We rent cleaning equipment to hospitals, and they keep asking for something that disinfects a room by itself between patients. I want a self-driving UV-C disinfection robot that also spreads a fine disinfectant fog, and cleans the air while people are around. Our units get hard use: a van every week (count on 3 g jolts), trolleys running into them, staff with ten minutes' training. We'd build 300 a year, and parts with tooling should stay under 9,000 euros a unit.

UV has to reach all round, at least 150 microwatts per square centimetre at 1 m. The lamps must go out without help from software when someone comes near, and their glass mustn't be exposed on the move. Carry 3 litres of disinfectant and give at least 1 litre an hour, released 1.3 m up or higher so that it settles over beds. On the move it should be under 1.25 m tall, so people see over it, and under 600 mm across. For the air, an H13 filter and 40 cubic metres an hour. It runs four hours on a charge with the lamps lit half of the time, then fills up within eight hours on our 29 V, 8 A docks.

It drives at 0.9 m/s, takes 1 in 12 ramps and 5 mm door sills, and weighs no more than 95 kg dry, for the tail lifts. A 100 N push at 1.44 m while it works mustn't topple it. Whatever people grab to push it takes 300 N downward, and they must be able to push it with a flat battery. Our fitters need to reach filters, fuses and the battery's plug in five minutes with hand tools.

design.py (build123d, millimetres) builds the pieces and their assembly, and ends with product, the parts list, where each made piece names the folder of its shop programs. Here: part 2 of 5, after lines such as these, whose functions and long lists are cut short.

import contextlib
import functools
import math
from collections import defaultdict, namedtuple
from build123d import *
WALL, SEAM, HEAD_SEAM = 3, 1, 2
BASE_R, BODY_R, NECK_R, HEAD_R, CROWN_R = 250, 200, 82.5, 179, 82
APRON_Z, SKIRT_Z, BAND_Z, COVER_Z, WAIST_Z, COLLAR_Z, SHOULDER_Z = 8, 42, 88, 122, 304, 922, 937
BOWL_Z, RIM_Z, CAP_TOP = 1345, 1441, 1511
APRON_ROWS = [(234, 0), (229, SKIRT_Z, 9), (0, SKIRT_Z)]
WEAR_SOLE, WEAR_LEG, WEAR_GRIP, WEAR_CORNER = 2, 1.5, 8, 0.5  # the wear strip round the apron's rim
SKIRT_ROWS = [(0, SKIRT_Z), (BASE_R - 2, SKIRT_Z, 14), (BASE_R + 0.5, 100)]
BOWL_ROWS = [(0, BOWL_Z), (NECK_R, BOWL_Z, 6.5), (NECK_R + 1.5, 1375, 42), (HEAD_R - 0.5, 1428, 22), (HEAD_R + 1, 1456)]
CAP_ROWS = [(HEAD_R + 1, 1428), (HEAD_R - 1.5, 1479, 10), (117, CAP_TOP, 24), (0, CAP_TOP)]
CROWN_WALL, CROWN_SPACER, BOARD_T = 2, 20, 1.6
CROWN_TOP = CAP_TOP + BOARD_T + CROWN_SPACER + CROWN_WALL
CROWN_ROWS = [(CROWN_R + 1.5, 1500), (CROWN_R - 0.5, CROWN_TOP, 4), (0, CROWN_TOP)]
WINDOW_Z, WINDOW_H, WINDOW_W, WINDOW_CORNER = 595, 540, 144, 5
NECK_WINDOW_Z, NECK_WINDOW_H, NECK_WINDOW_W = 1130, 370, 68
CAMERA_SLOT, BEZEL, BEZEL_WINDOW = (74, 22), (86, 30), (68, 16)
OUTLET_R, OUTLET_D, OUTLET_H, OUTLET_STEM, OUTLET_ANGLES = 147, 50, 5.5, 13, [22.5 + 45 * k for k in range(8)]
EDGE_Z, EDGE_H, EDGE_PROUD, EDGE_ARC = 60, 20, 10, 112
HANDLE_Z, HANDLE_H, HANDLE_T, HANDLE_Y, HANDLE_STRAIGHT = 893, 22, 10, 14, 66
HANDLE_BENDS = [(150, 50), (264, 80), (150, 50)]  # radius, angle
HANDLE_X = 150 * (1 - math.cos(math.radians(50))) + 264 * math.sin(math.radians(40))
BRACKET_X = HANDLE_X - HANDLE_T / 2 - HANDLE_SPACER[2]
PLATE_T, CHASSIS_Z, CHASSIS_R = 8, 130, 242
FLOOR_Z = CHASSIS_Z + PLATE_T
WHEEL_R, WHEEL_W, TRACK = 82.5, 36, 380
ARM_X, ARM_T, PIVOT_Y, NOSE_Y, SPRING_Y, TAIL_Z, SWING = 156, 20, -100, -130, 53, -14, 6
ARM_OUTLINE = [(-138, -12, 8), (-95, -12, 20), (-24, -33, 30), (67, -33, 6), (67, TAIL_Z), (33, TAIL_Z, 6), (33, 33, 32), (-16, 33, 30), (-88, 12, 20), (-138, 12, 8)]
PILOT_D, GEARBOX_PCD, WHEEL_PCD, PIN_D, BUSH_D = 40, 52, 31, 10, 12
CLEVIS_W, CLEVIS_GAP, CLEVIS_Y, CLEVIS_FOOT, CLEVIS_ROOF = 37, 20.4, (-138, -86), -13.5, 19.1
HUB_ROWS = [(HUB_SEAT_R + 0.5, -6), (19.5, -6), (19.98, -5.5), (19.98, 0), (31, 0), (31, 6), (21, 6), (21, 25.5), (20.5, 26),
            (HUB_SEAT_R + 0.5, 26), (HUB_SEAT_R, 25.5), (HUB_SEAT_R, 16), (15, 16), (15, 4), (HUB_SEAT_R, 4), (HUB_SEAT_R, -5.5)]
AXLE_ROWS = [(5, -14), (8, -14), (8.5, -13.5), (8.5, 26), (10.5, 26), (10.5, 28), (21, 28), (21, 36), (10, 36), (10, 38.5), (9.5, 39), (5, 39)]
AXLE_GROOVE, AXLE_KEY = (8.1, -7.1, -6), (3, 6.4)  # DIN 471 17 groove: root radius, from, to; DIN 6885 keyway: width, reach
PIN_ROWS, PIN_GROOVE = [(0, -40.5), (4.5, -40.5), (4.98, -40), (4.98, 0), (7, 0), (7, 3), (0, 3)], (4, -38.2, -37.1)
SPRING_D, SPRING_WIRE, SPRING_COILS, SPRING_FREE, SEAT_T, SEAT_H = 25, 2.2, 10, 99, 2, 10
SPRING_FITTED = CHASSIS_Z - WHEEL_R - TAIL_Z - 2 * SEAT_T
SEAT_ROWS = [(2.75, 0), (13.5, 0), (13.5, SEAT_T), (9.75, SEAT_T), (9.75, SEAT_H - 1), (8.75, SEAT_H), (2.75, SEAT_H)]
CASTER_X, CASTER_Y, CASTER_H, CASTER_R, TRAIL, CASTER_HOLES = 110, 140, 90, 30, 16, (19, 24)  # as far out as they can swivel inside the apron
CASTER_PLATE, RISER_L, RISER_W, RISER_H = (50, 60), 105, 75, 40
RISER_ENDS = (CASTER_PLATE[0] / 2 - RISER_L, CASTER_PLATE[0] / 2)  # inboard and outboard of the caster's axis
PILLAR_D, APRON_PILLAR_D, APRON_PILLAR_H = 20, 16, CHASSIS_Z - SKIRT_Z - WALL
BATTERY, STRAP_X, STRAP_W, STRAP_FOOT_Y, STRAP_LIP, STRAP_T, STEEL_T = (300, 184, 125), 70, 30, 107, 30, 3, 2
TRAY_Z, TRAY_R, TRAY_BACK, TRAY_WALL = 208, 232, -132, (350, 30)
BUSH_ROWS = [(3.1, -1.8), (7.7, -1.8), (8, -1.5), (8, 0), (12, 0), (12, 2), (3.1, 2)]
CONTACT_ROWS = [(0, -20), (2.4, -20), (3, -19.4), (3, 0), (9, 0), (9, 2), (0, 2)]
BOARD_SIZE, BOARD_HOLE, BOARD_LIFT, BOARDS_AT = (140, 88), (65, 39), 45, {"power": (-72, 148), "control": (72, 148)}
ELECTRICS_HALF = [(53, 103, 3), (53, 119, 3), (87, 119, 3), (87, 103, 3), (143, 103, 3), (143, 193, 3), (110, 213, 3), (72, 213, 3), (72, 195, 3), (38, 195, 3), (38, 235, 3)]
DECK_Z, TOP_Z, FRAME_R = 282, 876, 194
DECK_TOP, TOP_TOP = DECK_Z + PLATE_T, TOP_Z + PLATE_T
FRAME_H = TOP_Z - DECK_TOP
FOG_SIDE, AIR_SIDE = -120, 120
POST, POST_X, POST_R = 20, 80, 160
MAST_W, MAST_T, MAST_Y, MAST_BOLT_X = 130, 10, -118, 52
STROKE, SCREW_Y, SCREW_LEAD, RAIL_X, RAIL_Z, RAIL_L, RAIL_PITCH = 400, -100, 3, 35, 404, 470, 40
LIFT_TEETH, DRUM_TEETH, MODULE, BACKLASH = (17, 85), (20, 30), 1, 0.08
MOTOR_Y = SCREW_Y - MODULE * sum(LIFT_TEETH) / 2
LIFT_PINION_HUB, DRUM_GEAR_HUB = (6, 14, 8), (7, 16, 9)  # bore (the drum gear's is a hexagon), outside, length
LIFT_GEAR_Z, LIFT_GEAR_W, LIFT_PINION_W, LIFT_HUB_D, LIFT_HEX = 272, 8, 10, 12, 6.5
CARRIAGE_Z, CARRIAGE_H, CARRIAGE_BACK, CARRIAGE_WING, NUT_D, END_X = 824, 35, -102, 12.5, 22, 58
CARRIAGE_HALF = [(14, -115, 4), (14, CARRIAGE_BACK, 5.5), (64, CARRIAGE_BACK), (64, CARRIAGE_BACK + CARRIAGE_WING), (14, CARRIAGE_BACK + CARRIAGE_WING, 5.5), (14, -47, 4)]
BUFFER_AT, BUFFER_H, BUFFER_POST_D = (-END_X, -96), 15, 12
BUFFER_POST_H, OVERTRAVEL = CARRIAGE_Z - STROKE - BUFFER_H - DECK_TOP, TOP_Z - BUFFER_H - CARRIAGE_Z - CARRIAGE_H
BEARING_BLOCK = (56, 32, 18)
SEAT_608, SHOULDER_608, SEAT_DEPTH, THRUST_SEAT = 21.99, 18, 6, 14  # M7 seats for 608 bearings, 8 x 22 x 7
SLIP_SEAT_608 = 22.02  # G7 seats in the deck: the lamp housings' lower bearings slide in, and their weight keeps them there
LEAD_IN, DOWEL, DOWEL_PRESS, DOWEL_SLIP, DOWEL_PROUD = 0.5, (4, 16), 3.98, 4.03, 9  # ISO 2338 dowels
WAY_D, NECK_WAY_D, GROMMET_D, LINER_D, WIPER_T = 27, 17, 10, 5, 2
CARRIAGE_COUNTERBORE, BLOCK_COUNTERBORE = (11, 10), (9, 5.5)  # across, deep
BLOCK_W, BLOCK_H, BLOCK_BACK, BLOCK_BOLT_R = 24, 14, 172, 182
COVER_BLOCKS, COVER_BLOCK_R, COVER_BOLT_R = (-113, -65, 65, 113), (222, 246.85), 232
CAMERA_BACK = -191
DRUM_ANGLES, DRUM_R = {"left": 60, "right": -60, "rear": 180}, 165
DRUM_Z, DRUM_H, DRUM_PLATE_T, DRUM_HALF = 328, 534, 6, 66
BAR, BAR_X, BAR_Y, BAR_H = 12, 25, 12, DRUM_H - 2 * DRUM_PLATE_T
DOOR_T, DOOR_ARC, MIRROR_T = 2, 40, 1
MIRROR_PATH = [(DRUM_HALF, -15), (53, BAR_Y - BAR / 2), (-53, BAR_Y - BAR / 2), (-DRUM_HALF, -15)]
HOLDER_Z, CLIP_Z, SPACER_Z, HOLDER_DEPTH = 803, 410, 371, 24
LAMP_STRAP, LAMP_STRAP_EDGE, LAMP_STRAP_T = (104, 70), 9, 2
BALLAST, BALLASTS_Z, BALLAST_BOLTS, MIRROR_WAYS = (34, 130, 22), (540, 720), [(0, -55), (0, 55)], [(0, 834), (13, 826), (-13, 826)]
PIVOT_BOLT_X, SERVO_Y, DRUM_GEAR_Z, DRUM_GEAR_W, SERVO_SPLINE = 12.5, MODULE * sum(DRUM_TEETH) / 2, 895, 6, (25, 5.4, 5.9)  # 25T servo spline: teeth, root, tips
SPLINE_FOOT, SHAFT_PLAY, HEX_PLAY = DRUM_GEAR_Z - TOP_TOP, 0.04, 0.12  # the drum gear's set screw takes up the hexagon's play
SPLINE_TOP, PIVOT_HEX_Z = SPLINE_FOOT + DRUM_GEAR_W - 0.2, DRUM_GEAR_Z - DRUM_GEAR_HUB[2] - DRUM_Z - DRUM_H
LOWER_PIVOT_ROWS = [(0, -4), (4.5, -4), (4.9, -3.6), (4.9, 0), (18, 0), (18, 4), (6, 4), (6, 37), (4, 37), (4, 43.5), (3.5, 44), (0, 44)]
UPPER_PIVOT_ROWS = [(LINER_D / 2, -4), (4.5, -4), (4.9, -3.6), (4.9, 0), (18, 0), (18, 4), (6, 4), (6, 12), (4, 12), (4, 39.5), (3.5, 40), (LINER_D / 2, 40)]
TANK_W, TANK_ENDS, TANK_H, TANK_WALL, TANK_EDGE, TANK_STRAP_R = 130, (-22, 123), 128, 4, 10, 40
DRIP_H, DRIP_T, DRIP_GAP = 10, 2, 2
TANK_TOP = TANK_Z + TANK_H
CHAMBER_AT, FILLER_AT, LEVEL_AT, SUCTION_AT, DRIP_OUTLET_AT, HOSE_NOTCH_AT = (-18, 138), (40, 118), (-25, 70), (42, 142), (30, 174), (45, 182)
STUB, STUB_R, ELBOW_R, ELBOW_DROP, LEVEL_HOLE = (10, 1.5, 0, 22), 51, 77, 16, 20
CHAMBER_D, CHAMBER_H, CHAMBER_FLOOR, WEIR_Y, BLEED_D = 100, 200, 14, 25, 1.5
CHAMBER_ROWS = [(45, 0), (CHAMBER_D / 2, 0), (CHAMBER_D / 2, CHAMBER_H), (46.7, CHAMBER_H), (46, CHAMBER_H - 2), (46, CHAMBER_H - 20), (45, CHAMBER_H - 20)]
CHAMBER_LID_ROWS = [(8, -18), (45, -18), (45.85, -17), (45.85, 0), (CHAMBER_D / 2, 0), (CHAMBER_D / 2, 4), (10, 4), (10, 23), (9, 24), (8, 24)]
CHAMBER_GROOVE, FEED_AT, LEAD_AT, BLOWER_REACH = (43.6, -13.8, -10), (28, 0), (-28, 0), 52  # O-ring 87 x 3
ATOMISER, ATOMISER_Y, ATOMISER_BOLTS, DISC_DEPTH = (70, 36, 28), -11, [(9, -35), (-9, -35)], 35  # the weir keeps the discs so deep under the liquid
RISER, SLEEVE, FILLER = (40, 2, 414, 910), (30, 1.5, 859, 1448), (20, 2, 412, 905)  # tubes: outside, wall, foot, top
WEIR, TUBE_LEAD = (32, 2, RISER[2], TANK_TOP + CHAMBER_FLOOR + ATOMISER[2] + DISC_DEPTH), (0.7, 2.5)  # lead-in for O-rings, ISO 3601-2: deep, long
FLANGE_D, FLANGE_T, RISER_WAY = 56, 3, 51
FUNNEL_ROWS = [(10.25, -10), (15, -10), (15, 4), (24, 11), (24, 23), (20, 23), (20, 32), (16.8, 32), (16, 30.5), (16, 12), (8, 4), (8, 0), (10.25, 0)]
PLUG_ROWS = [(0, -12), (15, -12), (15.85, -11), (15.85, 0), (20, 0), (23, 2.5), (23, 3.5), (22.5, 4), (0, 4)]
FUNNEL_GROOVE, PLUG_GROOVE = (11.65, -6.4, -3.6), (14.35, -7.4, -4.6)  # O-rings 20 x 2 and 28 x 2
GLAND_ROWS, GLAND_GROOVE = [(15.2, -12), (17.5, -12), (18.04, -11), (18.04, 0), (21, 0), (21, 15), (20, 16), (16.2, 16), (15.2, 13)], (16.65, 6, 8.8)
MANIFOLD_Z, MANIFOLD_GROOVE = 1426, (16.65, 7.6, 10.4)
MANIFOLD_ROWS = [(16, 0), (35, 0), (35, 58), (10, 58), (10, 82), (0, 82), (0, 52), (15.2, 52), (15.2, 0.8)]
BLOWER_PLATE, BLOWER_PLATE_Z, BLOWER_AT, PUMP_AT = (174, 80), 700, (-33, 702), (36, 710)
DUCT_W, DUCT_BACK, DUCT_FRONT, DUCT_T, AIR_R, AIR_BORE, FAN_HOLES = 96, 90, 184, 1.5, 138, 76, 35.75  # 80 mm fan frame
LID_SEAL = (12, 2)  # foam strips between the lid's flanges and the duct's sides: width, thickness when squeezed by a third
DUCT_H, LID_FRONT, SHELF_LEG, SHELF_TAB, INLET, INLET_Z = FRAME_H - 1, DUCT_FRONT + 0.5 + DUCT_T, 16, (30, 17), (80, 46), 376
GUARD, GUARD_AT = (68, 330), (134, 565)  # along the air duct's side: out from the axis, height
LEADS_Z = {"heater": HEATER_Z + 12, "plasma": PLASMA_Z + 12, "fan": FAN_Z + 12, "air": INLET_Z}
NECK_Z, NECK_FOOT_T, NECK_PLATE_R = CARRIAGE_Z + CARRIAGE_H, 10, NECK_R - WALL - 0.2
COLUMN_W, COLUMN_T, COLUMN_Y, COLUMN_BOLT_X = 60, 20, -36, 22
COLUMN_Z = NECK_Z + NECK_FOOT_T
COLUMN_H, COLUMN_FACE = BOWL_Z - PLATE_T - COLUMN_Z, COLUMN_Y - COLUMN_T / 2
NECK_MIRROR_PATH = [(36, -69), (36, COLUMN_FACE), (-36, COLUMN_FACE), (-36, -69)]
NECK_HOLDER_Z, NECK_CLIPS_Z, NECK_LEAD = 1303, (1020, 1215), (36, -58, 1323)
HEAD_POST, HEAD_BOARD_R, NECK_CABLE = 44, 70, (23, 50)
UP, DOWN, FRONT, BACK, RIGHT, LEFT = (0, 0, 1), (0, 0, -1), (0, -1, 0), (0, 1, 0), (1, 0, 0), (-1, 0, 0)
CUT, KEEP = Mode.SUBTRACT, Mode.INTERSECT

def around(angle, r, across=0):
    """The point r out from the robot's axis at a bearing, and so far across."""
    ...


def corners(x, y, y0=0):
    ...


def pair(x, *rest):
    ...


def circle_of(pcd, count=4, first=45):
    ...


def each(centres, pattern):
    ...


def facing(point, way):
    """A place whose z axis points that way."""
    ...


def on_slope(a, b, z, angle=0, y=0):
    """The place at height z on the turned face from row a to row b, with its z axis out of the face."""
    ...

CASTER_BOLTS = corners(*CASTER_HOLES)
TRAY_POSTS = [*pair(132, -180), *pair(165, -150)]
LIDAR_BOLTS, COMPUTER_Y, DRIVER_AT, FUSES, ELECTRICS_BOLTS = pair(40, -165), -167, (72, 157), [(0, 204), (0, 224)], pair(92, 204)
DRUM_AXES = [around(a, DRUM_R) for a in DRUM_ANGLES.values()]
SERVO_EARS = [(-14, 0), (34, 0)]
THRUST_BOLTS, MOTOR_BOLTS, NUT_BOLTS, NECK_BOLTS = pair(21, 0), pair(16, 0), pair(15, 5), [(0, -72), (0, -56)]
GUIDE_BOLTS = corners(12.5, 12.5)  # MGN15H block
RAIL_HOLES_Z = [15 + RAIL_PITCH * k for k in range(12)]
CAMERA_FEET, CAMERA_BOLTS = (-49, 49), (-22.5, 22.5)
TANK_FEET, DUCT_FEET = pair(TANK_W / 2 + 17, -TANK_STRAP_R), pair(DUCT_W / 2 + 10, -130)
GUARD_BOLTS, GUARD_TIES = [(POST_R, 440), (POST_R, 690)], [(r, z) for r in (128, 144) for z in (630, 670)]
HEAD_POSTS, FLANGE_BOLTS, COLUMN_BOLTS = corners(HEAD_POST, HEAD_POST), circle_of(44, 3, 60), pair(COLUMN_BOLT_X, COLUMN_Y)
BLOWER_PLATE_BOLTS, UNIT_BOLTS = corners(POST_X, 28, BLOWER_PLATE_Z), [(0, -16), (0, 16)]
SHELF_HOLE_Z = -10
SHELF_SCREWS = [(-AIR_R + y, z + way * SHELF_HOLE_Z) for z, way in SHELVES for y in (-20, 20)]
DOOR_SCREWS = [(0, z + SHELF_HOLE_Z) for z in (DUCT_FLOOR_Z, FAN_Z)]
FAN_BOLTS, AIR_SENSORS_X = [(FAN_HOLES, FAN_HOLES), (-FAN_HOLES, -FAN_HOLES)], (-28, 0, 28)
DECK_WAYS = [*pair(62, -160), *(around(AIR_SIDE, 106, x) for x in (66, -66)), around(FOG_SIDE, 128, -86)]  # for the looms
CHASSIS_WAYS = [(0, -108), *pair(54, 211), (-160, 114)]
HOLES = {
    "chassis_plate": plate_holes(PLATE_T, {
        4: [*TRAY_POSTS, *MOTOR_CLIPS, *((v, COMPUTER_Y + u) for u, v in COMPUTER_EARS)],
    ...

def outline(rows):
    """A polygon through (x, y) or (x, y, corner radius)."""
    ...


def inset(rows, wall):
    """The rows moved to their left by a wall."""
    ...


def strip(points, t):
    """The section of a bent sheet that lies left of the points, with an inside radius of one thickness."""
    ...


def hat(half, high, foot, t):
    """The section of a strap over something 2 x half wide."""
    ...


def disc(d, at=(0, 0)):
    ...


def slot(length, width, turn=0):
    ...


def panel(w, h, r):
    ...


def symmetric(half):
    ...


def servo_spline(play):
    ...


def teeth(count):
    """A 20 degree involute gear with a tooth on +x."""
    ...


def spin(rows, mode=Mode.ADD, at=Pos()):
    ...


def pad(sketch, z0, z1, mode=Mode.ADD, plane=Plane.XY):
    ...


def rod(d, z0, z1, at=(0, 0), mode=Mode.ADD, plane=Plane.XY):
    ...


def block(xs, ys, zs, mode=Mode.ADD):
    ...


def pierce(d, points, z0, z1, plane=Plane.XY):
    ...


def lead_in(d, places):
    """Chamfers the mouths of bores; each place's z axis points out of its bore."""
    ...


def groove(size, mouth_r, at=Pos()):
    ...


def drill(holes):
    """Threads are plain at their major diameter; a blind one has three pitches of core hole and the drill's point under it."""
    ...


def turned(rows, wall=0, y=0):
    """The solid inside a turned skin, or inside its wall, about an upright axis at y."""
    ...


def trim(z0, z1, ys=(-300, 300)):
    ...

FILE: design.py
def make_neck_wiper():
    with BuildPart() as part:
        rod(2 * NECK_R + 26, 0, WIPER_T)
        rod(2 * NECK_R - 0.6, 0, WIPER_T, mode=CUT)
    return part.part


def make_camera_bezel():
    with BuildPart() as part:
        pad(slot(*BEZEL, 90), 0, 3)
        fillet(part.edges().group_by(Axis.Z)[-1], 2)
        pad(slot(CAMERA_SLOT[0] - 0.4, CAMERA_SLOT[1] - 0.4, 90), -4, 0)
        pad(slot(*BEZEL_WINDOW, 90), -4, 3, CUT)
    return part.part


def make_neck_shell():
    with BuildPart() as part:
        rod(2 * NECK_R, 0, BOWL_Z - NECK_Z)
        rod(2 * (NECK_R - WALL), 0, BOWL_Z - NECK_Z, mode=CUT)
        pad(Pos(0, NECK_WINDOW_Z - NECK_Z) * panel(NECK_WINDOW_W, NECK_WINDOW_H, WINDOW_CORNER), 0, BODY_R, CUT, Plane.XZ)
        drill(HOLES["neck_shell"])
    return part.part


def make_head_bowl():
    with BuildPart() as part:
        add(turned(BOWL_ROWS))
        trim(BOWL_Z - 10, RIM_Z)  # it stands on the neck's tube with a seam
        add(turned(BOWL_ROWS, WALL), mode=CUT)
        rod(FLANGE_D + 4, BOWL_Z, RIM_Z, mode=CUT)
        drill(HOLES["head_bowl"])
    return part.part


def make_head_cap():
    with BuildPart() as part:
        add(turned(CAP_ROWS))
        trim(RIM_Z + HEAD_SEAM, CROWN_TOP)
        add(turned(CAP_ROWS, WALL), mode=CUT)
        drill(HOLES["head_cap"])
    return part.part


def make_crown():
    with BuildPart() as part:
        add(turned(CROWN_ROWS))
        trim(CAP_TOP, CROWN_TOP + 10)
        add(turned(CROWN_ROWS, CROWN_WALL), mode=CUT)
        drill(HOLES["crown"])
    return part.part


def make_fog_outlet():
    """A cored rosette with a drafted hose stem."""
    r, stem = OUTLET_D / 2, OUTLET_STEM / 2
    with BuildPart() as part:
        spin([(4.8, -18), (stem - 0.1, -18), (stem + 0.25, 3.5, 0.8), (r - 3, 3.5, 1.5), (r - 2, 0), (r, 0), (r - 1.5, OUTLET_H, 3.5), (4.5, OUTLET_H)])
    return part.part


def make_handle():
    with BuildPart() as part:
        with BuildLine() as path:
            run = Line((HANDLE_X, HANDLE_Y), (HANDLE_X, HANDLE_Y + HANDLE_STRAIGHT))
            for radius, angle in HANDLE_BENDS:
                run = JernArc(run @ 1, run % 1, radius, angle)
            Line(run @ 1, (-HANDLE_X, HANDLE_Y))
        with BuildSketch(Plane((HANDLE_X, HANDLE_Y, 0), x_dir=RIGHT, z_dir=BACK)):
            RectangleRounded(HANDLE_T, HANDLE_H, 3)
        sweep(path=path.wire())
        drill(HOLES["handle"])
    return part.part


def make_handle_foot():
    with BuildPart() as part:
        block((180, HANDLE_X - HANDLE_T / 2), (HANDLE_Y, 74), (-HANDLE_H / 2, HANDLE_H / 2))
        rod(2 * BODY_R + 0.6, -HANDLE_H / 2, HANDLE_H / 2, mode=CUT)
        drill(HOLES["handle_foot"])
    return part.part


# ---- Base

def make_chassis_plate():
    with BuildPart() as part:
        rod(2 * CHASSIS_R - 0.2, 0, PLATE_T)
        for x, y in pair(TRACK / 2, 0):
            pad(Pos(x, y) * panel(WHEEL_W + 8, 158, 8), 0, PLATE_T, CUT)
        for x, y in pair(62, 0):  # cooling air for the motors
            pad(Pos(x, y) * panel(96, 130, 15), 0, PLATE_T, CUT)
        pierce(WAY_D, CHASSIS_WAYS, 0, PLATE_T)
        drill(HOLES["chassis_plate"])
    return part.part


def make_caster_riser():
    """Solid steel: its weight, low in the base, steadies the tall body. The looms run in the lane between the left and the right one."""
    with BuildPart() as part:
        block(RISER_ENDS, (-RISER_W / 2, RISER_W / 2), (0, RISER_H))
        drill(HOLES["caster_riser"])
    return part.part


def make_swing_arm():
    """Origin on the wheel's axis; one bore pilots both the gearbox and the hub housing."""
    with BuildPart() as part:
        pad(outline(ARM_OUTLINE), -ARM_T / 2, ARM_T / 2, plane=Plane.YZ)
        rod(PILOT_D, -ARM_T, ARM_T, mode=CUT, plane=Plane.YZ)
        rod(BUSH_D, -ARM_T, ARM_T, (PIVOT_Y, 0), CUT, Plane.YZ)
        for d, y in ((PILOT_D, 0), (BUSH_D, PIVOT_Y)):
            lead_in(d, [facing((s * ARM_T / 2, y, 0), (s, 0, 0)) for s in (1, -1)])
        drill(HOLES["swing_arm"])
    return part.part


def make_pivot_bracket():
    with BuildPart() as part:
        block((-CLEVIS_W / 2, CLEVIS_W / 2), CLEVIS_Y, (CLEVIS_FOOT, CHASSIS_Z - WHEEL_R))
        block((-CLEVIS_GAP / 2, CLEVIS_GAP / 2), CLEVIS_Y, (CLEVIS_FOOT, CLEVIS_ROOF), CUT)
        chamfer(part.edges().filter_by(Axis.Y).group_by(Axis.Z)[0].sort_by(Axis.X)[1:3], LEAD_IN)
        rod(PIN_D, -CLEVIS_W, CLEVIS_W, (PIVOT_Y, 0), CUT, Plane.YZ)
        lead_in(PIN_D, [facing((CLEVIS_W / 2, PIVOT_Y, 0), RIGHT)])
        drill(HOLES["pivot_bracket"])
    return part.part


def make_pivot_pin():
    with BuildPart() as part:
        spin(PIN_ROWS)
        groove(PIN_GROOVE, PIN_D)
    return part.part


def make_hub_housing():
    with BuildPart() as part:
        spin(HUB_ROWS)
        drill(HOLES["hub_housing"])
    return part.part


def make_wheel_axle():
    with BuildPart() as part:
        spin(AXLE_ROWS)
        groove(AXLE_GROOVE, 10)
        block((0, AXLE_KEY[1]), (-AXLE_KEY[0] / 2, AXLE_KEY[0] / 2), (AXLE_ROWS[0][1], AXLE_ROWS[-1][1]), CUT)
        drill(HOLES["wheel_axle"])
    return part.part


def make_wheel_spring():
    with BuildPart() as part:
        rod(SPRING_D, 0, SPRING_FITTED)
        rod(SPRING_D - 2 * SPRING_WIRE, 0, SPRING_FITTED, mode=CUT)
    return part.part


def make_spring_seat():
    with BuildPart() as part:
        spin(SEAT_ROWS)
    return part.part


def make_deck_pillar():
    with BuildPart() as part:
        rod(PILLAR_D, 0, DECK_Z - FLOOR_Z)
        drill(HOLES["deck_pillar"])
    return part.part


def make_apron_pillar():
    with BuildPart() as part:
        rod(APRON_PILLAR_D, 0, APRON_PILLAR_H)
        drill(HOLES["apron_pillar"])
    return part.part


def make_battery_strap():
    """Its lip lies in a channel of the battery's lid; the front pair stays in place when the battery is changed."""
    side, high = -BATTERY[1] / 2 - 0.2, BATTERY[2] - STRAP_T
    with BuildPart() as part:
        pad(strip([(-STRAP_FOOT_Y - 9, 0), (side, 0), (side, high), (side + STRAP_LIP, high)], STRAP_T), -STRAP_W / 2, STRAP_W / 2, plane=Plane.YZ)
        pierce(5.5, [(0, -STRAP_FOOT_Y)], 0, STRAP_T)
    return part.part


def make_electrics_tray():
    """Carries fuses, contactors, wheel driver and, side by side with their sockets open from above, both boards."""
    with BuildPart() as part:
        pad(symmetric(ELECTRICS_HALF), 0, PLATE_T)
        drill(HOLES["electrics_tray"])
    return part.part


def make_lidar_tray():
    """The dark floor and back wall of the lidar's slot."""
    wide, high = TRAY_WALL
    with BuildPart() as part:
        rod(2 * TRAY_R, 0, STEEL_T)
        trim(0, STEEL_T, (-TRAY_R - 1, TRAY_BACK - 3 * STEEL_T))
        pad(strip([(TRAY_BACK - 10, 0), (TRAY_BACK, 0), (TRAY_BACK, high)], STEEL_T), -wide / 2, wide / 2, plane=Plane.YZ)
        pierce(4.5, TRAY_POSTS + LIDAR_BOLTS, 0, STEEL_T)
        pierce(14, [(0, -155)], 0, STEEL_T)
    return part.part


def make_contact_bush():
    with BuildPart() as part:
        spin(BUSH_ROWS)
    return part.part


def make_charging_contact():
    with BuildPart() as part:
        spin(CONTACT_ROWS)
    return part.part


def make_power_board():
    with BuildPart() as part:
        pad(panel(*BOARD_SIZE, 3), 0, BOARD_T)
        pierce(3.2, corners(*BOARD_HOLE), 0, BOARD_T)
    return part.part


def make_control_board():
    """It lies beside the power board, and has the same outline."""
    return make_power_board()


# ---- Frame and lift

def make_deck():
    with BuildPart() as part:
        rod(2 * FRAME_R, 0, PLATE_T)
        pierce(WAY_D, DECK_WAYS, 0, PLATE_T)
        pierce(SHOULDER_608, [*DRUM_AXES, (0, SCREW_Y)], 0, PLATE_T)
        pierce(SLIP_SEAT_608, DRUM_AXES, PLATE_T - SEAT_DEPTH, PLATE_T)
        pierce(SEAT_608, [(0, MOTOR_Y)], 0, PLATE_T)  # the lift motor's pilot
        lead_in(SEAT_608, [Pos(x, y, PLATE_T) for x, y in (*DRUM_AXES, (0, MOTOR_Y))])
        pad(Rot(0, 0, FOG_SIDE) * Pos(HOSE_NOTCH_AT[0], -HOSE_NOTCH_AT[1]) * panel(47, 42, 8), 0, PLATE_T, CUT)  # for the drain, overflow and drip hoses
        drill(HOLES["deck"])
    return part.part


def make_top_plate():
    """It drops loosely over the four shafts; their bearings then go in from above, one by one."""
    with BuildPart() as part:
        rod(2 * FRAME_R, 0, PLATE_T)
        pad(Pos(0, -FRAME_R) * panel(140, 84, 10), 0, PLATE_T, CUT)  # room for the stop button and the looms
        for d, at in ((2 * NECK_R + 7, (0, 0)), (AIR_BORE, around(AIR_SIDE, AIR_R)), (FILLER[0] + 6, around(FOG_SIDE, *FILLER_AT[::-1]))):
            rod(d, 0, PLATE_T, at, CUT)
        for angle in DRUM_ANGLES.values():
            pad(Rot(0, 0, angle) * Pos(10, SERVO_Y - DRUM_R) * panel(40.6, 20.6, 1), 0, PLATE_T, CUT)
        pierce(SHOULDER_608, [*DRUM_AXES, (0, SCREW_Y)], 0, PLATE_T)
        pierce(SEAT_608, [*DRUM_AXES, (0, SCREW_Y)], PLATE_T - SEAT_DEPTH, PLATE_T)
        lead_in(SEAT_608, [Pos(x, y, PLATE_T) for x, y in (*DRUM_AXES, (0, SCREW_Y))])
        drill(HOLES["top_plate"])
    return part.part


def make_mast():
    with BuildPart() as part:
        block((-MAST_W / 2, MAST_W / 2), (-MAST_T, 0), (0, FRAME_H))
        drill(HOLES["mast"])
    return part.part


def make_frame_post():
    with BuildPart() as part:
        Box(POST, POST, FRAME_H, align=(Align.CENTER, Align.CENTER, Align.MIN))
        drill(HOLES["frame_post"])
    return part.part


def make_bearing_block():
    """Holds the lift screw's two fixed 608 bearings down on the deck."""
    with BuildPart() as part:
        pad(panel(*BEARING_BLOCK[:2], 6), 0, BEARING_BLOCK[2])
        rod(SHOULDER_608, 0, BEARING_BLOCK[2], mode=CUT)
        rod(SEAT_608, 0, THRUST_SEAT, mode=CUT)
        lead_in(SEAT_608, [facing((0, 0, 0), DOWN)])
        drill(HOLES["bearing_block"])
    return part.part


def make_carriage():
    with BuildPart() as part:
        pad(symmetric(CARRIAGE_HALF), 0, CARRIAGE_H)
        rod(NUT_D, 0, CARRIAGE_H, (0, SCREW_Y), CUT)
        pierce(CARRIAGE_COUNTERBORE[0], NECK_BOLTS, 0, CARRIAGE_COUNTERBORE[1])
        drill(HOLES["carriage"])
    return part.part


def make_lift_gear():
    with BuildPart() as part:
        pad(teeth(LIFT_TEETH[1]), 0, LIFT_GEAR_W)
        rod(LIFT_HUB_D, LIFT_GEAR_W, DECK_TOP - LIFT_GEAR_Z)
        with BuildSketch():
            RegularPolygon(LIFT_HEX / 2, 6, major_radius=False)
        extrude(amount=DECK_TOP - LIFT_GEAR_Z, mode=CUT)
    return part.part


def hubbed_gear(count, wide, hub, section, holes):
    bore, outside, length = hub
    with BuildPart() as part:
        pad(teeth(count), 0, wide)
        rod(outside, -length, 0)
        pad(section(bore), -length, wide, CUT)
        drill(holes)
    return part.part


def make_lift_pinion():
    return hubbed_gear(LIFT_TEETH[0], LIFT_PINION_W, LIFT_PINION_HUB, disc, HOLES["lift_pinion"])


def make_camera_bracket():
    """Its feet lie on z = 0, against the mast."""
    high = MAST_Y - MAST_T - CAMERA_BACK
    with BuildPart() as part:
        pad(hat(35, high - STEEL_T, CAMERA_FEET[1] + 8, STEEL_T), -12, 12, plane=Plane.YZ)
        pierce(4.5, [(0, v) for v in CAMERA_FEET], 0, STEEL_T)
        pierce(3.4, [(0, v) for v in CAMERA_BOLTS], 0, high)
    return part.part


def make_shell_block():
    """Bonded inside a shell; its counterbore drops over a screw head on the deck."""
    with BuildPart() as part:
        block((-BLOCK_W / 2, BLOCK_W / 2), (-BODY_R, -BLOCK_BACK), (0, BLOCK_H))
        rod(2 * (BODY_R - WALL - 0.2), 0, BLOCK_H, mode=KEEP)
        rod(BLOCK_COUNTERBORE[0], 0, BLOCK_COUNTERBORE[1], (0, -BLOCK_BOLT_R), CUT)
        drill(HOLES["shell_block"])
    return part.part


def make_cover_block():
    """Bonded low in the base cover, outside all that the cover passes when it is lifted."""
    with BuildPart() as part:
        block((-BLOCK_W / 2, BLOCK_W / 2), (-BASE_R, -COVER_BLOCK_R[0]), (0, BLOCK_H))
        rod(2 * COVER_BLOCK_R[1], 0, BLOCK_H, mode=KEEP)
        drill(HOLES["cover_block"])
    return part.part


def make_cover_lug():
    """Takes a screw of the rear cover."""
    with BuildPart() as part:
        block((-BLOCK_W / 2, BLOCK_W / 2), (-BODY_R, -BLOCK_BACK), (0, BLOCK_H))
        rod(2 * (BODY_R - WALL - 0.1), 0, BLOCK_H, mode=KEEP)
        drill(HOLES["cover_lug"])
    return part.part


def make_buffer_post():
    with BuildPart() as part:
        rod(BUFFER_POST_D, 0, BUFFER_POST_H)
        drill(HOLES["buffer_post"])
    return part.part


def make_loop_guard():
    """With the air duct it forms a trough that keeps the neck's cable loop off the turning lamp housing."""
    with BuildPart() as part:
        pad(panel(*GUARD, 8), 0, DUCT_T)
        pierce(4.5, [(r - GUARD_AT[0], z - GUARD_AT[1]) for r, z in GUARD_BOLTS + GUARD_TIES], 0, DUCT_T)
    return part.part


def make_handle_bracket():
    with BuildPart() as part:
        block((162, BRACKET_X), (18, 80), (-9, 9))
        rod(2 * (BODY_R - WALL - 1), -9, 9, mode=KEEP)
        drill(HOLES["handle_bracket"])
    return part.part


# ---- Lamp housings

def make_drum_plate():
    with BuildPart() as part:
        block((-DRUM_HALF, DRUM_HALF), (-40, 40), (0, DRUM_PLATE_T))
        rod(2 * (BODY_R - DOOR_T - 0.1), 0, DRUM_PLATE_T, (0, -DRUM_R), KEEP)
        rod(2 * FRAME_R, 0, DRUM_PLATE_T, (0, DRUM_R), KEEP)
        drill(HOLES["drum_plate"])
    return part.part


def make_drum_bar():
    with BuildPart() as part:
        Box(BAR, BAR, BAR_H, align=(Align.CENTER, Align.CENTER, Align.MIN))
        drill(HOLES["drum_bar"])
    return part.part


def make_lamp_door():
    """Flush with the body when the housing is shut."""
    with BuildPart() as part:
        with BuildSketch(Pos(0, -DRUM_R) * Rot(0, 0, 90 - DOOR_ARC / 2) * Plane.XZ.location):
            with Locations((BODY_R - DOOR_T, 0)):
                Rectangle(DOOR_T, DRUM_H, align=Align.MIN)
        revolve(axis=Axis((0, -DRUM_R, 0), UP), revolution_arc=DOOR_ARC)
    return part.part


def make_reflector():
    with BuildPart() as part:
        pad(strip(MIRROR_PATH, MIRROR_T), 0.5, BAR_H - 0.5)
        pierce(3.4, [p for z in (HOLDER_Z, CLIP_Z, SPACER_Z) for p in pair(BAR_X, z - DRUM_Z - DRUM_PLATE_T)], -BAR_Y, 0, Plane.XZ)
        pierce(3.4, each([(0, z - DRUM_Z - DRUM_PLATE_T) for z in BALLASTS_Z], BALLAST_BOLTS), -BAR_Y, 0, Plane.XZ)
        pierce(GROMMET_D, [(x, z - DRUM_Z - DRUM_PLATE_T) for x, z in MIRROR_WAYS], -BAR_Y, 0, Plane.XZ)
    return part.part


def make_lamp_strap():
    """Covers the lamps' bases above and their tips below."""
    with BuildPart() as part:
        pad(Pos(0, LAMP_STRAP_EDGE - LAMP_STRAP[1] / 2) * panel(*LAMP_STRAP, 4), 0, LAMP_STRAP_T)
        pierce(3.4, pair(BAR_X, 0), 0, LAMP_STRAP_T)
    return part.part


def make_lower_pivot():
    with BuildPart() as part:
        spin(LOWER_PIVOT_ROWS)
        drill(HOLES["pivot"])
    return part.part

def make_upper_pivot():
    """Hollow, for the two 24 V wires to the housing's ballasts; the gear sits on its hexagon."""
    with BuildPart() as part:
        spin(UPPER_PIVOT_ROWS)
        with BuildSketch(Plane.XY.offset(PIVOT_HEX_Z)):
            Circle(DRUM_GEAR_HUB[1] / 2)
            RegularPolygon((DRUM_GEAR_HUB[0] - HEX_PLAY) / 2, 6, major_radius=False, rotation=90, mode=CUT)
        extrude(amount=UPPER_PIVOT_ROWS[-1][1], mode=CUT)
        drill(HOLES["pivot"])
    return part.part


def make_drum_gear():
    return hubbed_gear(DRUM_TEETH[1], DRUM_GEAR_W, DRUM_GEAR_HUB, hexagon, HOLES["drum_gear"])


def make_servo_pinion():
    with BuildPart() as part:
        pad(teeth(DRUM_TEETH[0]), 0, DRUM_GEAR_W)
        pad(servo_spline(SHAFT_PLAY), 0, DRUM_GEAR_W, CUT)
    return part.part


# ---- Fog generator and air filter

def tank_outline(more):
    return Pos(0, -sum(TANK_ENDS) / 2) * slot(TANK_ENDS[1] - TANK_ENDS[0] + TANK_W + 2 * more, TANK_W + 2 * more, 90)


def tank_form(wall):
    with BuildPart() as part:
        pad(tank_outline(-wall), wall, TANK_H - wall)
        fillet(part.edges().filter_by(Plane.XY), TANK_EDGE - wall)
    return part.part


def make_tank():
    with BuildPart() as part:
        add(tank_form(0))
        add(tank_form(TANK_WALL), mode=CUT)
        drill(HOLES["tank"])
    return part.part


def make_tank_strap():
    with BuildPart() as part:
        pad(hat(TANK_W / 2 + DRIP_GAP + DRIP_T + 0.2, TANK_TOP - DECK_TOP, TANK_FEET[0][0] + 8, STEEL_T), -12, 12, plane=Plane.XZ)
        pierce(4.5, [(x, 0) for x, _ in TANK_FEET], 0, STEEL_T)
    return part.part


def make_drip_tray():
    """Locates the tank, and leads any leak of the fog generator past the electrics to the floor."""
    with BuildPart() as part:
        pad(tank_outline(DRIP_GAP + DRIP_T), 0, DRIP_H)
        pad(tank_outline(DRIP_GAP), DRIP_T, DRIP_H, CUT)
        drill(HOLES["drip_tray"])
    return part.part


def make_fog_chamber():
    """The pump fills it up to the weir; the atomiser raises drops of 3 to 5 microns, which the blower carries down the weir pipe, across the tank and up the riser."""
    with BuildPart() as part:
        spin(CHAMBER_ROWS)
        drill(HOLES["fog_chamber"])
    return part.part


def make_chamber_floor():
    with BuildPart() as part:
        rod(2 * CHAMBER_ROWS[0][0] - 0.2, 0, CHAMBER_FLOOR)
        rod(WEIR[0] + 0.2, 0, CHAMBER_FLOOR, (0, WEIR_Y), CUT)
        drill(HOLES["chamber_floor"])
    return part.part


def make_chamber_lid():
    """With the blower's spigot, the liquid's port and the gland for the atomiser's lead."""
    with BuildPart() as part:
        spin(CHAMBER_LID_ROWS)
        groove(CHAMBER_GROOVE, CHAMBER_D / 2)
        drill(HOLES["chamber_lid"])
    return part.part


def tube_rows(d, wall, foot, top, leads=0):
    """With a lead-in at no end, at the top, or at both."""
    r, length, (deep, long) = d / 2, top - foot, TUBE_LEAD
    low = [(r - deep, 0), (r, long)] if leads == 2 else [(r, 0)]
    high = [(r, length - long), (r - deep, length)] if leads else [(r, length)]
    return [(r - wall, 0), *low, *high, (r - wall, length)]


def tube(size, leads=0):
    with BuildPart() as part:
        spin(tube_rows(*size, leads))
    return part.part


def make_weir_pipe():
    """Its bleed hole empties the chamber when the pump stops."""
    with BuildPart() as part:
        spin(tube_rows(*WEIR))
        drill(HOLES["weir_pipe"])
    return part.part


def make_hose_stub():
    return tube(STUB)


def make_fog_riser():
    return tube(RISER)


def make_fog_sleeve():
    """Polished precision tube that slides inside the riser, so that condensate runs back to the tank."""
    return tube(SLEEVE, 2)


def make_sleeve_flange():
    with BuildPart() as part:
        rod(FLANGE_D, 0, FLANGE_T)
        rod(SLEEVE[0] + 0.2, 0, FLANGE_T, mode=CUT)
        pierce(3.4, FLANGE_BOLTS, 0, FLANGE_T)
    return part.part


def make_filler_pipe():
    return tube(FILLER, 1)


def make_filler_funnel():
    """Plugs over the filler pipe; the shoulder cover keeps it down through a sponge ring, which follows the pipe's growth and keeps spills outside."""
    with BuildPart() as part:
        spin(FUNNEL_ROWS)
        groove(FUNNEL_GROOVE, 9)
    return part.part


def make_filler_plug():
    """Lifted by its undercut rim; the tank breathes through the fog outlets."""
    with BuildPart() as part:
        spin(PLUG_ROWS)
        groove(PLUG_GROOVE, 17)
    return part.part


def make_duct_gland():
    """The sliding seal of the telescopic duct, for an O-ring 30 x 2; on the riser's free end it follows the sleeve with under 1 N a mm."""
    with BuildPart() as part:
        spin(GLAND_ROWS)
        groove(GLAND_GROOVE, 15)
    return part.part


def make_manifold():
    """Plugs over the sleeve with an O-ring 30 x 2."""
    with BuildPart() as part:
        spin(MANIFOLD_ROWS)
        groove(MANIFOLD_GROOVE, 15)
        drill(HOLES["manifold"])
    return part.part


def make_blower_plate():
    with BuildPart() as part:
        pad(panel(*BLOWER_PLATE, 5), 0, STEEL_T)
        bolts = BLOWER_PLATE_BOLTS + [(x, z + v) for x, z in (BLOWER_AT, PUMP_AT) for _, v in UNIT_BOLTS]
        pierce(4.5, [(x, z - BLOWER_PLATE_Z) for x, z in bolts], 0, STEEL_T)
    return part.part


def make_air_duct():
    half = DUCT_W / 2
    with BuildPart() as part:
        pad(strip([(half, -DUCT_FRONT), (half, -DUCT_BACK), (-half, -DUCT_BACK), (-half, -DUCT_FRONT)], DUCT_T), 3 * DUCT_T, DUCT_H)
        foot = [(half - DUCT_T, 10), (half - DUCT_T, 0), (half + 18, 0)]
        for path in (foot, [(-x, z) for x, z in foot[::-1]]):
            pad(strip(path, DUCT_T), -DUCT_FEET[0][1] - 12, -DUCT_FEET[0][1] + 12, plane=Plane.XZ)
        pierce(4.5, DUCT_FEET, 0, DUCT_T)
        pierce(3.5, [(y, z - DECK_TOP) for y, z in SHELF_SCREWS], -half, half, Plane.YZ)
        pierce(GROMMET_D, [(-AIR_R, z - DECK_TOP) for z in LEADS_Z.values()], -half, 0, Plane.YZ)
        pierce(3.4, [(x, INLET_Z + v - DECK_TOP) for x in AIR_SENSORS_X for _, v in UNIT_BOLTS], DUCT_BACK, DUCT_BACK + DUCT_T, Plane.XZ)
    return part.part


def make_duct_lid():
    half, front = DUCT_W / 2 + LID_SEAL[1] + DUCT_T, LID_FRONT
    with BuildPart() as part:
        pad(strip([(-half, 20 - front), (-half, -front), (half, -front), (half, 20 - front)], DUCT_T), DRUM_Z - DECK_TOP, DRUM_Z + DRUM_H - DECK_TOP)
        pad(Pos(0, INLET_Z - DECK_TOP) * panel(*INLET, 3), 0, front, CUT, Plane.XZ)
        pierce(4.5, [(x, z - DECK_TOP) for x, z in DOOR_SCREWS], 0, front, Plane.XZ)
    return part.part


def make_duct_floor():
    """Its front tab takes a self-clinching nut M4 for the lid."""
    half, front, (wide, long) = DUCT_W / 2 - DUCT_T, AIR_R + DUCT_T - LID_FRONT, SHELF_TAB
    with BuildPart() as part:
        pad(strip([(half, -SHELF_LEG), (half, 0), (-half, 0), (-half, -SHELF_LEG)], DUCT_T), -45, -front - 2 * DUCT_T, plane=Plane.XZ)
        pad(strip([(0, 0), (front, 0), (front, -long)], DUCT_T), -wide / 2, wide / 2, plane=Plane.YZ)
        pierce(2.3, [(y + AIR_R, SHELF_HOLE_Z) for y, _ in SHELF_SCREWS[:2]], -half, half, Plane.YZ)
        pierce(5.4, [(0, SHELF_HOLE_Z)], 0, -front, Plane.XZ)
    return part.part


def make_duct_shelf():
    with BuildPart() as part:
        add(make_duct_floor())
        rod(AIR_BORE, -DUCT_T, 0, mode=CUT)
        pierce(4.5, FAN_BOLTS, -DUCT_T, 0)
    return part.part


# ---- Inside the neck and head

def neck_plate(t, way, holes):
    with BuildPart() as part:
        rod(2 * NECK_PLATE_R, 0, t)
        rod(way, 0, t, mode=CUT)
        rod(NECK_WAY_D, 0, t, NECK_CABLE, CUT)
        drill(holes)
    return part.part


def make_neck_foot():
    return neck_plate(NECK_FOOT_T, RISER_WAY, HOLES["neck_foot"])


def make_neck_top_plate():
    return neck_plate(PLATE_T, SLEEVE[0] + 2, HOLES["neck_top_plate"])


def make_neck_column():
    with BuildPart() as part:
        Box(COLUMN_W, COLUMN_T, COLUMN_H, align=(Align.CENTER, Align.CENTER, Align.MIN))
        drill(HOLES["neck_column"])
    return part.part


def make_neck_reflector():
    with BuildPart() as part:
        pad(strip(NECK_MIRROR_PATH, MIRROR_T), 1, COLUMN_H - 1)
        pierce(3.4, [(0, z - COLUMN_Z) for z in (NECK_HOLDER_Z, *NECK_CLIPS_Z)], 0, NECK_R, Plane.XZ)
        pierce(GROMMET_D, [(NECK_LEAD[1], NECK_LEAD[2] - COLUMN_Z)], 0, NECK_R, Plane.YZ)  # for the lamp's lead
    return part.part


def make_head_board():
    with BuildPart() as part:
        rod(2 * HEAD_BOARD_R, 0, BOARD_T)
        pierce(4.3, HEAD_POSTS, 0, BOARD_T)
        pierce(14, [(0, 0), NECK_CABLE], 0, BOARD_T)
    return part.part



CAP_HEADS = {3: (5.5, 2.5), 4: (7, 3), 5: (8.5, 4), 6: (10, 5)}  # ISO 4762: head, key
BUTTON_HEADS = {3: (5.7, 2), 4: (7.6, 2.5), 5: (9.5, 3), 6: (10.5, 4), 8: (14, 5)}  # ISO 7380
EAR_T = 2


def hexagon(across):
    with BuildSketch() as sketch:
        RegularPolygon(across / 2, 6, major_radius=False)
    return sketch.sketch


def shank(d, length):
    return [(0, -length), (0.39 * d, -length), (d / 2, 0.11 * d - length)]


def make_cap_screw(d, length):
    head, key = CAP_HEADS[d]
    with BuildPart() as part:
        spin([*shank(d, length), (d / 2, 0), (head / 2, 0), (head / 2, 0.9 * d), (0.45 * head, d), (0, d)])
        pad(hexagon(key), 0.45 * d, d, CUT)
    return part.part


def make_button_screw(d, length):
    head, key = BUTTON_HEADS[d]
    with BuildPart() as part:
        spin([*shank(d, length), (d / 2, 0), (head / 2, 0), (head / 2, 0.1 * d), (0.32 * head, 0.55 * d, 0.3 * d), (0, 0.55 * d)])
        pad(hexagon(key), 0.22 * d, d, CUT)
    return part.part


def make_countersunk_screw(d, length):
    with BuildPart() as part:
        spin([*shank(d, length), (d / 2, -0.62 * d), (1.12 * d, 0), (0, 0)])
        pad(hexagon(round(0.62 * d)), -0.44 * d, 0, CUT)
    return part.part


def make_tapping_screw(d, length):
    with BuildPart() as part:
        spin([(0, -length), (0.3, -length), (d / 2, 0.8 * d - length), (d / 2, 0), (2.75, 0), (2.75, 2.4, 1), (0, 2.4)])
        for turn in (0, 90):
            pad(slot(3, 0.7, turn), 1.1, 2.4, CUT)
    return part.part


def make_set_screw(d, length):
    with BuildPart() as part:
        spin([*shank(d, length), (d / 2, 0), (0, 0)])
        pad(hexagon(d / 2), -2, 0, CUT)
    return part.part


def make_lock_nut():
    with BuildPart() as part:
        pad(hexagon(10), 0, 5.2)
        rod(9.4, 5.2, 7)
        rod(6, 0, 7, mode=CUT)
    return part.part


def make_standoff(d, length):
    """Hexagon, male below z = 0 and female above."""
    with BuildPart() as part:
        pad(hexagon(CAP_HEADS[d][0]), 0, length)
        rod(d, -2 * d, 0)
        rod(d, max(length - 3 * d, 3), length, mode=CUT)
    return part.part


def make_ring(bore, outside, high):
    """Bearing rings, bushes, spacers, ring nuts and collars."""
    with BuildPart() as part:
        rod(outside, 0, high)
        rod(bore, 0, high, mode=CUT)
    return part.part


def make_clip(bore, outside, high, mouth):
    with BuildPart() as part:
        add(make_ring(bore, outside, high))
        block((0, outside), (-mouth / 2, mouth / 2), (0, high), CUT)
    return part.part


def make_cable_bush(hole):
    r = hole / 2
    with BuildPart() as part:
        spin([(r - 1.5, -1.5, 0.7), (r + 2, -1.5), (r + 2, 0), (r + 0.3, 0), (r + 0.3, PLATE_T), (r - 1.5, PLATE_T, 0.7)])
    return part.part


def make_grommet(wall, bore, hole=GROMMET_D):
    r = hole / 2
    with BuildPart() as part:
        spin([(bore / 2, -wall - 2), (r - 0.5, -wall - 2), (r + 0.5, -wall), (r + 0.25, -wall), (r + 0.25, 0), (r + 2, 0), (r + 2, 2, 1), (bore / 2, 2)])
    return part.part


def make_cable_clip():
    with BuildPart() as part:
        block((-4.5, 10), (-5, 5), (0, EAR_T))
        rod(9.8, -5, 5, (10, 5), plane=Plane.XZ)
        rod(5.9, -5, 5, (10, 5), CUT, Plane.XZ)
        rod(4.5, 0, EAR_T, mode=CUT)
    return part.part


def make_pivot_liner():
    with BuildPart() as part:
        rod(LINER_D + 0.08, 0, 49)
        rod(6.5, 49, 50)
        rod(4, 0, 50, mode=CUT)
    return part.part


def make_insert():
    with BuildPart() as part:
        rod(5, -8, 0)
        rod(4, -8, 0, mode=CUT)
    return part.part


def make_clinch_nut():
    with BuildPart() as part:
        spin([(2, -0.9), (2.7, -0.9), (2.7, 0), (3.95, 0), (3.95, 2), (2, 2)])
    return part.part


def make_tube_fitting():
    with BuildPart() as part:
        pad(hexagon(10), 0, 14)
        rod(6, -5, 0)
        rod(3, -5, 3, mode=CUT)
        rod(6, 3, 14, mode=CUT)
    return part.part


def make_dowel():
    with BuildPart() as part:
        rod(DOWEL[0], 0, DOWEL[1])
        chamfer(part.edges().filter_by(GeomType.CIRCLE), 0.4)
    return part.part


def make_cable_gland():
    with BuildPart() as part:
        spin([(0, -8), (6, -8), (6, 5.5), (8.35, 5.5), (8.35, 16), (6, 22), (0, 22)])
        pad(hexagon(15), 0, 3.5)
        rod(5, -8, 22, mode=CUT)
    return part.part


def make_hose_elbow():
    """z = 0 is the middle of its downward leg; its socket grips a stub."""
    socket = STUB_R + STUB[3] - ELBOW_R
    with BuildPart() as part:
        rod(12.6, socket - 7, 6)
        rod(11, 0, ELBOW_DROP, plane=Plane.XZ)
        rod(STUB[0] - 0.5, socket - 7, 4.5, mode=CUT)
        rod(8, 0, ELBOW_DROP, mode=CUT, plane=Plane.XZ)
    return part.part


def make_o_ring(bore, cord):
    with BuildPart() as part:
        Torus((bore + cord) / 2, cord / 2)
    return part.part


def make_cased_unit(size, ears, hole):
    """A case on a mounting plate with ears."""
    with BuildPart() as part:
        pad(panel(*size[:2], 2), 0, size[2])
        pad(panel(*(max(size[i], 2 * abs(ears[0][i]) + 2.2 * hole) for i in (0, 1)), 2), 0, EAR_T)
        pierce(hole, ears, 0, EAR_T)
    return part.part


def make_finned_unit(size, ears):
    """Computer and wheel driver: a finned case with a row of sockets."""
    with BuildPart() as part:
        add(make_cased_unit(size, ears, 4.5))
        with Locations((0, 0, size[2])):
            with GridLocations(8, 0, int(size[0] / 8) - 1, 1):
                Box(4, size[1], 10, mode=CUT)
        with Locations((0, size[1] / 2, 13)):
            with GridLocations(20, 0, 4, 1):
                Box(14, 16, 9, mode=CUT)
    return part.part


def make_gearbox():
    """z = 0 is its mounting face."""
    with BuildPart() as part:
        spin([(4, -45), (31, -45), (31, 0), (19.98, 0), (19.98, 3), (5, 3), (5, -6), (21, -6), (21, -42), (4, -42)])
        pierce(5, circle_of(GEARBOX_PCD), -12, 0)
    return part.part


def make_gearbox_output():
    with BuildPart() as part:
        rod(41, -30, -6.1)
        rod(9.98, -6.1, 30)
        block((0, 6.2), (-1.5, 1.5), (9, 27))
    return part.part


def make_wheel_stator():
    with BuildPart() as part:
        spin([(4, -87), (35, -87, 2), (35, -45, 2), (4, -45), (4, -50), (21, -50), (21, -82), (4, -82)])
    return part.part


def make_wheel_rotor():
    with BuildPart() as part:
        rod(7.96, -122, -41)
        rod(41, -81.9, -50.1)
        rod(12, -41, -30.5)
    return part.part


def make_wheel_brake():
    """Spring applied; a Bowden cable pulls its hand-release lever."""
    with BuildPart() as part:
        rod(56, 0, 24)
        block((-42, -20), (-1.5, 1.5), (7, 17))
        rod(8, 0, 24, mode=CUT)
    return part.part


def make_wheel_rim():
    """z = 0 is the face that bears on the axle's flange."""
    with BuildPart() as part:
        spin([(10.05, 0), (64, 0, 4), (66, 6 - WHEEL_W), (70, 6 - WHEEL_W), (70, 6), (64, 6), (62, 4), (10.05, 4)])
        pierce(5.5, circle_of(WHEEL_PCD), 0, 4)
        pierce(22, circle_of(90, 6, 0), 0, 4)
    return part.part


def make_tyre():
    with BuildPart() as part:
        spin([(70, 6 - WHEEL_W), (WHEEL_R, 6 - WHEEL_W, 6), (WHEEL_R, 6, 6), (70, 6)])
    return part.part


def make_rubber_stop():
    with BuildPart() as part:
        rod(12, -4, 0)
    return part.part


def make_caster_plate():
    with BuildPart() as part:
        pad(panel(*CASTER_PLATE, 6), CASTER_H - 4, CASTER_H)
        rod(44, CASTER_H - 12, CASTER_H - 4)
        rod(12.1, CASTER_H - 12, CASTER_H - 2, mode=CUT)
        pierce(5.5, CASTER_BOLTS, CASTER_H - 4, CASTER_H)
    return part.part


def make_caster_fork():
    top = CASTER_H - 12
    with BuildPart() as part:
        pad(outline([(-16, top - 4), (TRAIL - 6, CASTER_R - 9, 6), (TRAIL + 10, CASTER_R - 9, 6), (16, top - 4)]), -13.5, 13.5, plane=Plane.YZ)
        block((-11, 11), (-40, 40), (0, top - 7), CUT)
        rod(46, top - 4, top)
        rod(12, top, top + 9)
        rod(8, -14, 14, (TRAIL, CASTER_R), plane=Plane.YZ)
    return part.part


def make_caster_wheel():
    with BuildPart() as part:
        spin([(4.05, -10.8), (10, -10.8), (12, -7), (20, -7), (22, -10), (CASTER_R, -10, 5), (CASTER_R, 10, 5), (22, 10), (20, 7), (12, 7), (10, 10.8), (4.05, 10.8)])
    return part.part


def make_battery():
    """Its case has two channels for the straps, and at the rear a socket, whose plug is pulled to isolate it."""
    wide, deep, high = BATTERY
    with BuildPart() as part:
        pad(Pos(0, (high - STRAP_T) / 2) * panel(deep, high - STRAP_T, 4), -wide / 2, wide / 2, plane=Plane.YZ)
        near, far = STRAP_X - STRAP_W / 2 - 0.2, STRAP_X + STRAP_W / 2 + 0.2
        for xs in ((-wide / 2, -far), (-near, near), (far, wide / 2)):
            block(xs, (6 - deep / 2, deep / 2 - 6), (high - STRAP_T, high))
        block((-30, 30), (deep / 2, deep / 2 + 8), (90, 108))
    return part.part


def make_lidar():
    with BuildPart() as part:
        pad(Pos(0, -166) * panel(108, 56, 12), 0, 42)
        rod(54, 3, 36, (0, -192), CUT)
        pierce(4, LIDAR_BOLTS, 0, 10)
    return part.part


def make_lidar_optic():
    with BuildPart() as part:
        rod(54, 3, 36, (0, -192))
    return part.part


def make_panel_part(d, length, bezel, proud):
    """A sensor or switch with a threaded barrel behind its bezel; z = 0 is the panel's face."""
    with BuildPart() as part:
        spin([(0, -length), (d / 2, -length), (d / 2, 0), (bezel / 2, 0), (bezel / 2 - 0.5, 1.5), (0.4 * d, 1.5), (0.4 * d, proud, 0.8 * (proud - 1.5)), (0, proud)])
    return part.part


def make_safety_edge():
    """It lies on the skirt's drafted wall."""
    low, high = (on_slope(*SKIRT_ROWS[1:], z).position.Y * -1 for z in (EDGE_Z, EDGE_Z + EDGE_H))
    section = outline([(low, 0), (BASE_R + EDGE_PROUD, 0, 6), (BASE_R + EDGE_PROUD, EDGE_H, 6), (high, EDGE_H)])
    with BuildPart() as part:
        revolve(Rot(0, 0, -90 - EDGE_ARC / 2) * (Plane.XZ * section), Axis.Z, EDGE_ARC)
    return part.part


def make_wear_strip():
    """A channel that is clipped over the apron's rim, its ends butted; it slides where the rim meets the floor or a steep ramp's foot"""
    foot, top = APRON_Z - WEAR_SOLE, APRON_Z + WEAR_GRIP
    row = lambda depth, z, *corner: (-on_slope(*inset(APRON_ROWS, depth)[:2], z).position.Y, z, *corner)
    inner, outer = WALL + WEAR_LEG, -WEAR_LEG
    with BuildPart() as part:
        spin([row(inner, foot, WEAR_CORNER), row(outer, foot, WEAR_CORNER), row(outer, top), row(0, top),
              row(0, APRON_Z), row(WALL, APRON_Z), row(WALL, top), row(inner, top)])
    return part.part


def make_stop_button():
    with BuildPart() as part:
        spin([(0, -45), (11, -45), (11, 0), (15, 0), (15, 3), (11, 3), (11, 6), (20, 6), (20, 13, 4), (8, 15, 20), (0, 15)])
    return part.part


def make_release_knob():
    """Pulled and locked, it opens both brakes without power, for pushing."""
    with BuildPart() as part:
        spin([(0, -24), (8, -24), (8, 0), (10, 0), (10, 1.5), (5, 1.5), (5, 7), (11, 8), (11, 12, 2), (0, 12)])
    return part.part


def make_depth_camera():
    with BuildPart() as part:
        pad(slot(90, 25, 90), 0, 25)
        pierce(3, [(0, v) for v in CAMERA_BOLTS], 0, 8)
        pierce(9, [(0, -25), (0, 0), (0, 25)], 24, 25)
    return part.part


def make_guide_rail():
    """MGN15: z = 0 is its foot, y runs along it."""
    with BuildPart() as part:
        block((-7.5, 7.5), (0, RAIL_L), (0, 10))
        for xs in ((-7.5, -6.3), (6.3, 7.5)):
            block(xs, (0, RAIL_L), (6, 8.4), CUT)
        pierce(3.5, [(0, v) for v in RAIL_HOLES_Z], 0, 10)
        pierce(6, [(0, v) for v in RAIL_HOLES_Z], 5.5, 10)
    return part.part


def make_guide_block():
    ends = (-29.4, 29.4)
    with BuildPart() as part:
        block((-16, 16), ends, (4, 16))
        block((-7.53, 7.53), ends, (4, 10.05), CUT)
        for xs in ((-7.6, -6.35), (6.35, 7.6)):
            block(xs, ends, (6.03, 8.37))
        pierce(3, GUIDE_BOLTS, 12, 16)
    return part.part


def make_lift_screw():
    """z = 0 is the deck's top; the trapezoidal thread is left plain"""
    foot = LIFT_GEAR_Z - DECK_TOP
    with BuildPart() as part:
        rod(6, foot - 8, foot + 1)
        pad(hexagon(LIFT_HEX - 0.04), foot + 1, 0)
        rod(8, 0, 14)
        rod(12, 14, FRAME_H - 1.5)
        rod(8, FRAME_H - 1.5, FRAME_H + 7)
    return part.part


def make_lift_nut():
    with BuildPart() as part:
        block((-18.5, 18.5), (-13, 12), (-6, 0))
        rod(NUT_D - 0.1, 0, 25)
        rod(12.1, -6, 25, mode=CUT)
        pierce(4.5, NUT_BOLTS, -6, 0)
    return part.part


def make_lift_motor():
    with BuildPart() as part:
        spin([(3.03, -2), (10.98, -2), (10.98, 0), (21, 0), (21, 78), (18, 78), (18, 95, 3), (0, 95), (0, 70), (13, 70), (13, 10), (3.03, 10)])
        pierce(3, MOTOR_BOLTS, 0, 6)
    return part.part


def make_lift_rotor():
    with BuildPart() as part:
        rod(5.99, -27, 10.1)
        rod(25, 10.1, 69.9)
    return part.part


def make_lift_buffer():
    with BuildPart() as part:
        rod(15, 0, BUFFER_H)
        rod(4, -8, 0)
    return part.part


def make_servo():
    """Low-profile case; z = 0 is the underside of its ears."""
    with BuildPart() as part:
        pad(Pos(10, 0) * panel(40, 20, 1.5), -16, 10)
        pad(Pos(10, 0) * panel(55, 18, 2), 0, EAR_T)
        rod(SERVO_SPLINE[2] + 0.14, 2, 10, mode=CUT)
        pierce(3.4, SERVO_EARS, 0, EAR_T)
    return part.part


def make_servo_shaft():
    with BuildPart() as part:
        rod(SERVO_SPLINE[2] + 0.1, 2.05, SPLINE_FOOT)
        pad(servo_spline(0), SPLINE_FOOT, SPLINE_TOP)
        rod(3, SPLINE_TOP - 9, SPLINE_TOP, mode=CUT)
    return part.part


LAMP_PINS = [(x, 0) for x in (-15, -5, 5, 15)]  # 2G11 base


def make_lamp_base():
    with BuildPart() as part:
        pad(slot(44, 22), -20, 0)
        for pin in LAMP_PINS:
            rod(2.4, 0, 6.5, pin)
    return part.part


def make_lamp_tube(length):
    with BuildPart() as part:
        for x in (-10.25, 10.25):
            spin([(0, -length), (8.75, -length, 6), (8.75, -20), (0, -20)], at=Pos(x, 0))
        rod(9, -5, 5, (0, 18 - length), plane=Plane.YZ)
    return part.part


def make_lamp_holder():
    """z = 0 is the face that the lamp's base meets."""
    with BuildPart() as part:
        pad(panel(48, HOLDER_DEPTH, 3), 0, 22)
        pierce(2.4, LAMP_PINS, 0, 8)
        pierce(3.4, [(0, 13)], -HOLDER_DEPTH, HOLDER_DEPTH, Plane.XZ)
    return part.part


def make_lamp_clip():
    with BuildPart() as part:
        pad(strip([(19.55, -6), (19.55, 12), (-19.55, 12), (-19.55, -6)], 0.6), -5, 5)
        pierce(3.4, [(0, 0)], -HOLDER_DEPTH, 0, Plane.XZ)
    return part.part


def make_ballast():
    with BuildPart() as part:
        pad(panel(*BALLAST[:2], 2), 0, BALLAST[2])
        pierce(3, BALLAST_BOLTS, 0, 9)
    return part.part


def make_atomiser():
    """Potted with its oscillators; three discs of 20."""
    wide, deep, high = ATOMISER
    with BuildPart() as part:
        pad(Pos(0, ATOMISER_Y) * panel(wide, deep, 8), 0, high)
        pad(Pos(0, ATOMISER_BOLTS[0][1] + 4) * panel(28, 17, 3), 0, EAR_T)
        pierce(20, [(x, ATOMISER_Y) for x in (-22, 0, 22)], high - 1, high)
        pierce(3.2, ATOMISER_BOLTS, 0, EAR_T)
    return part.part
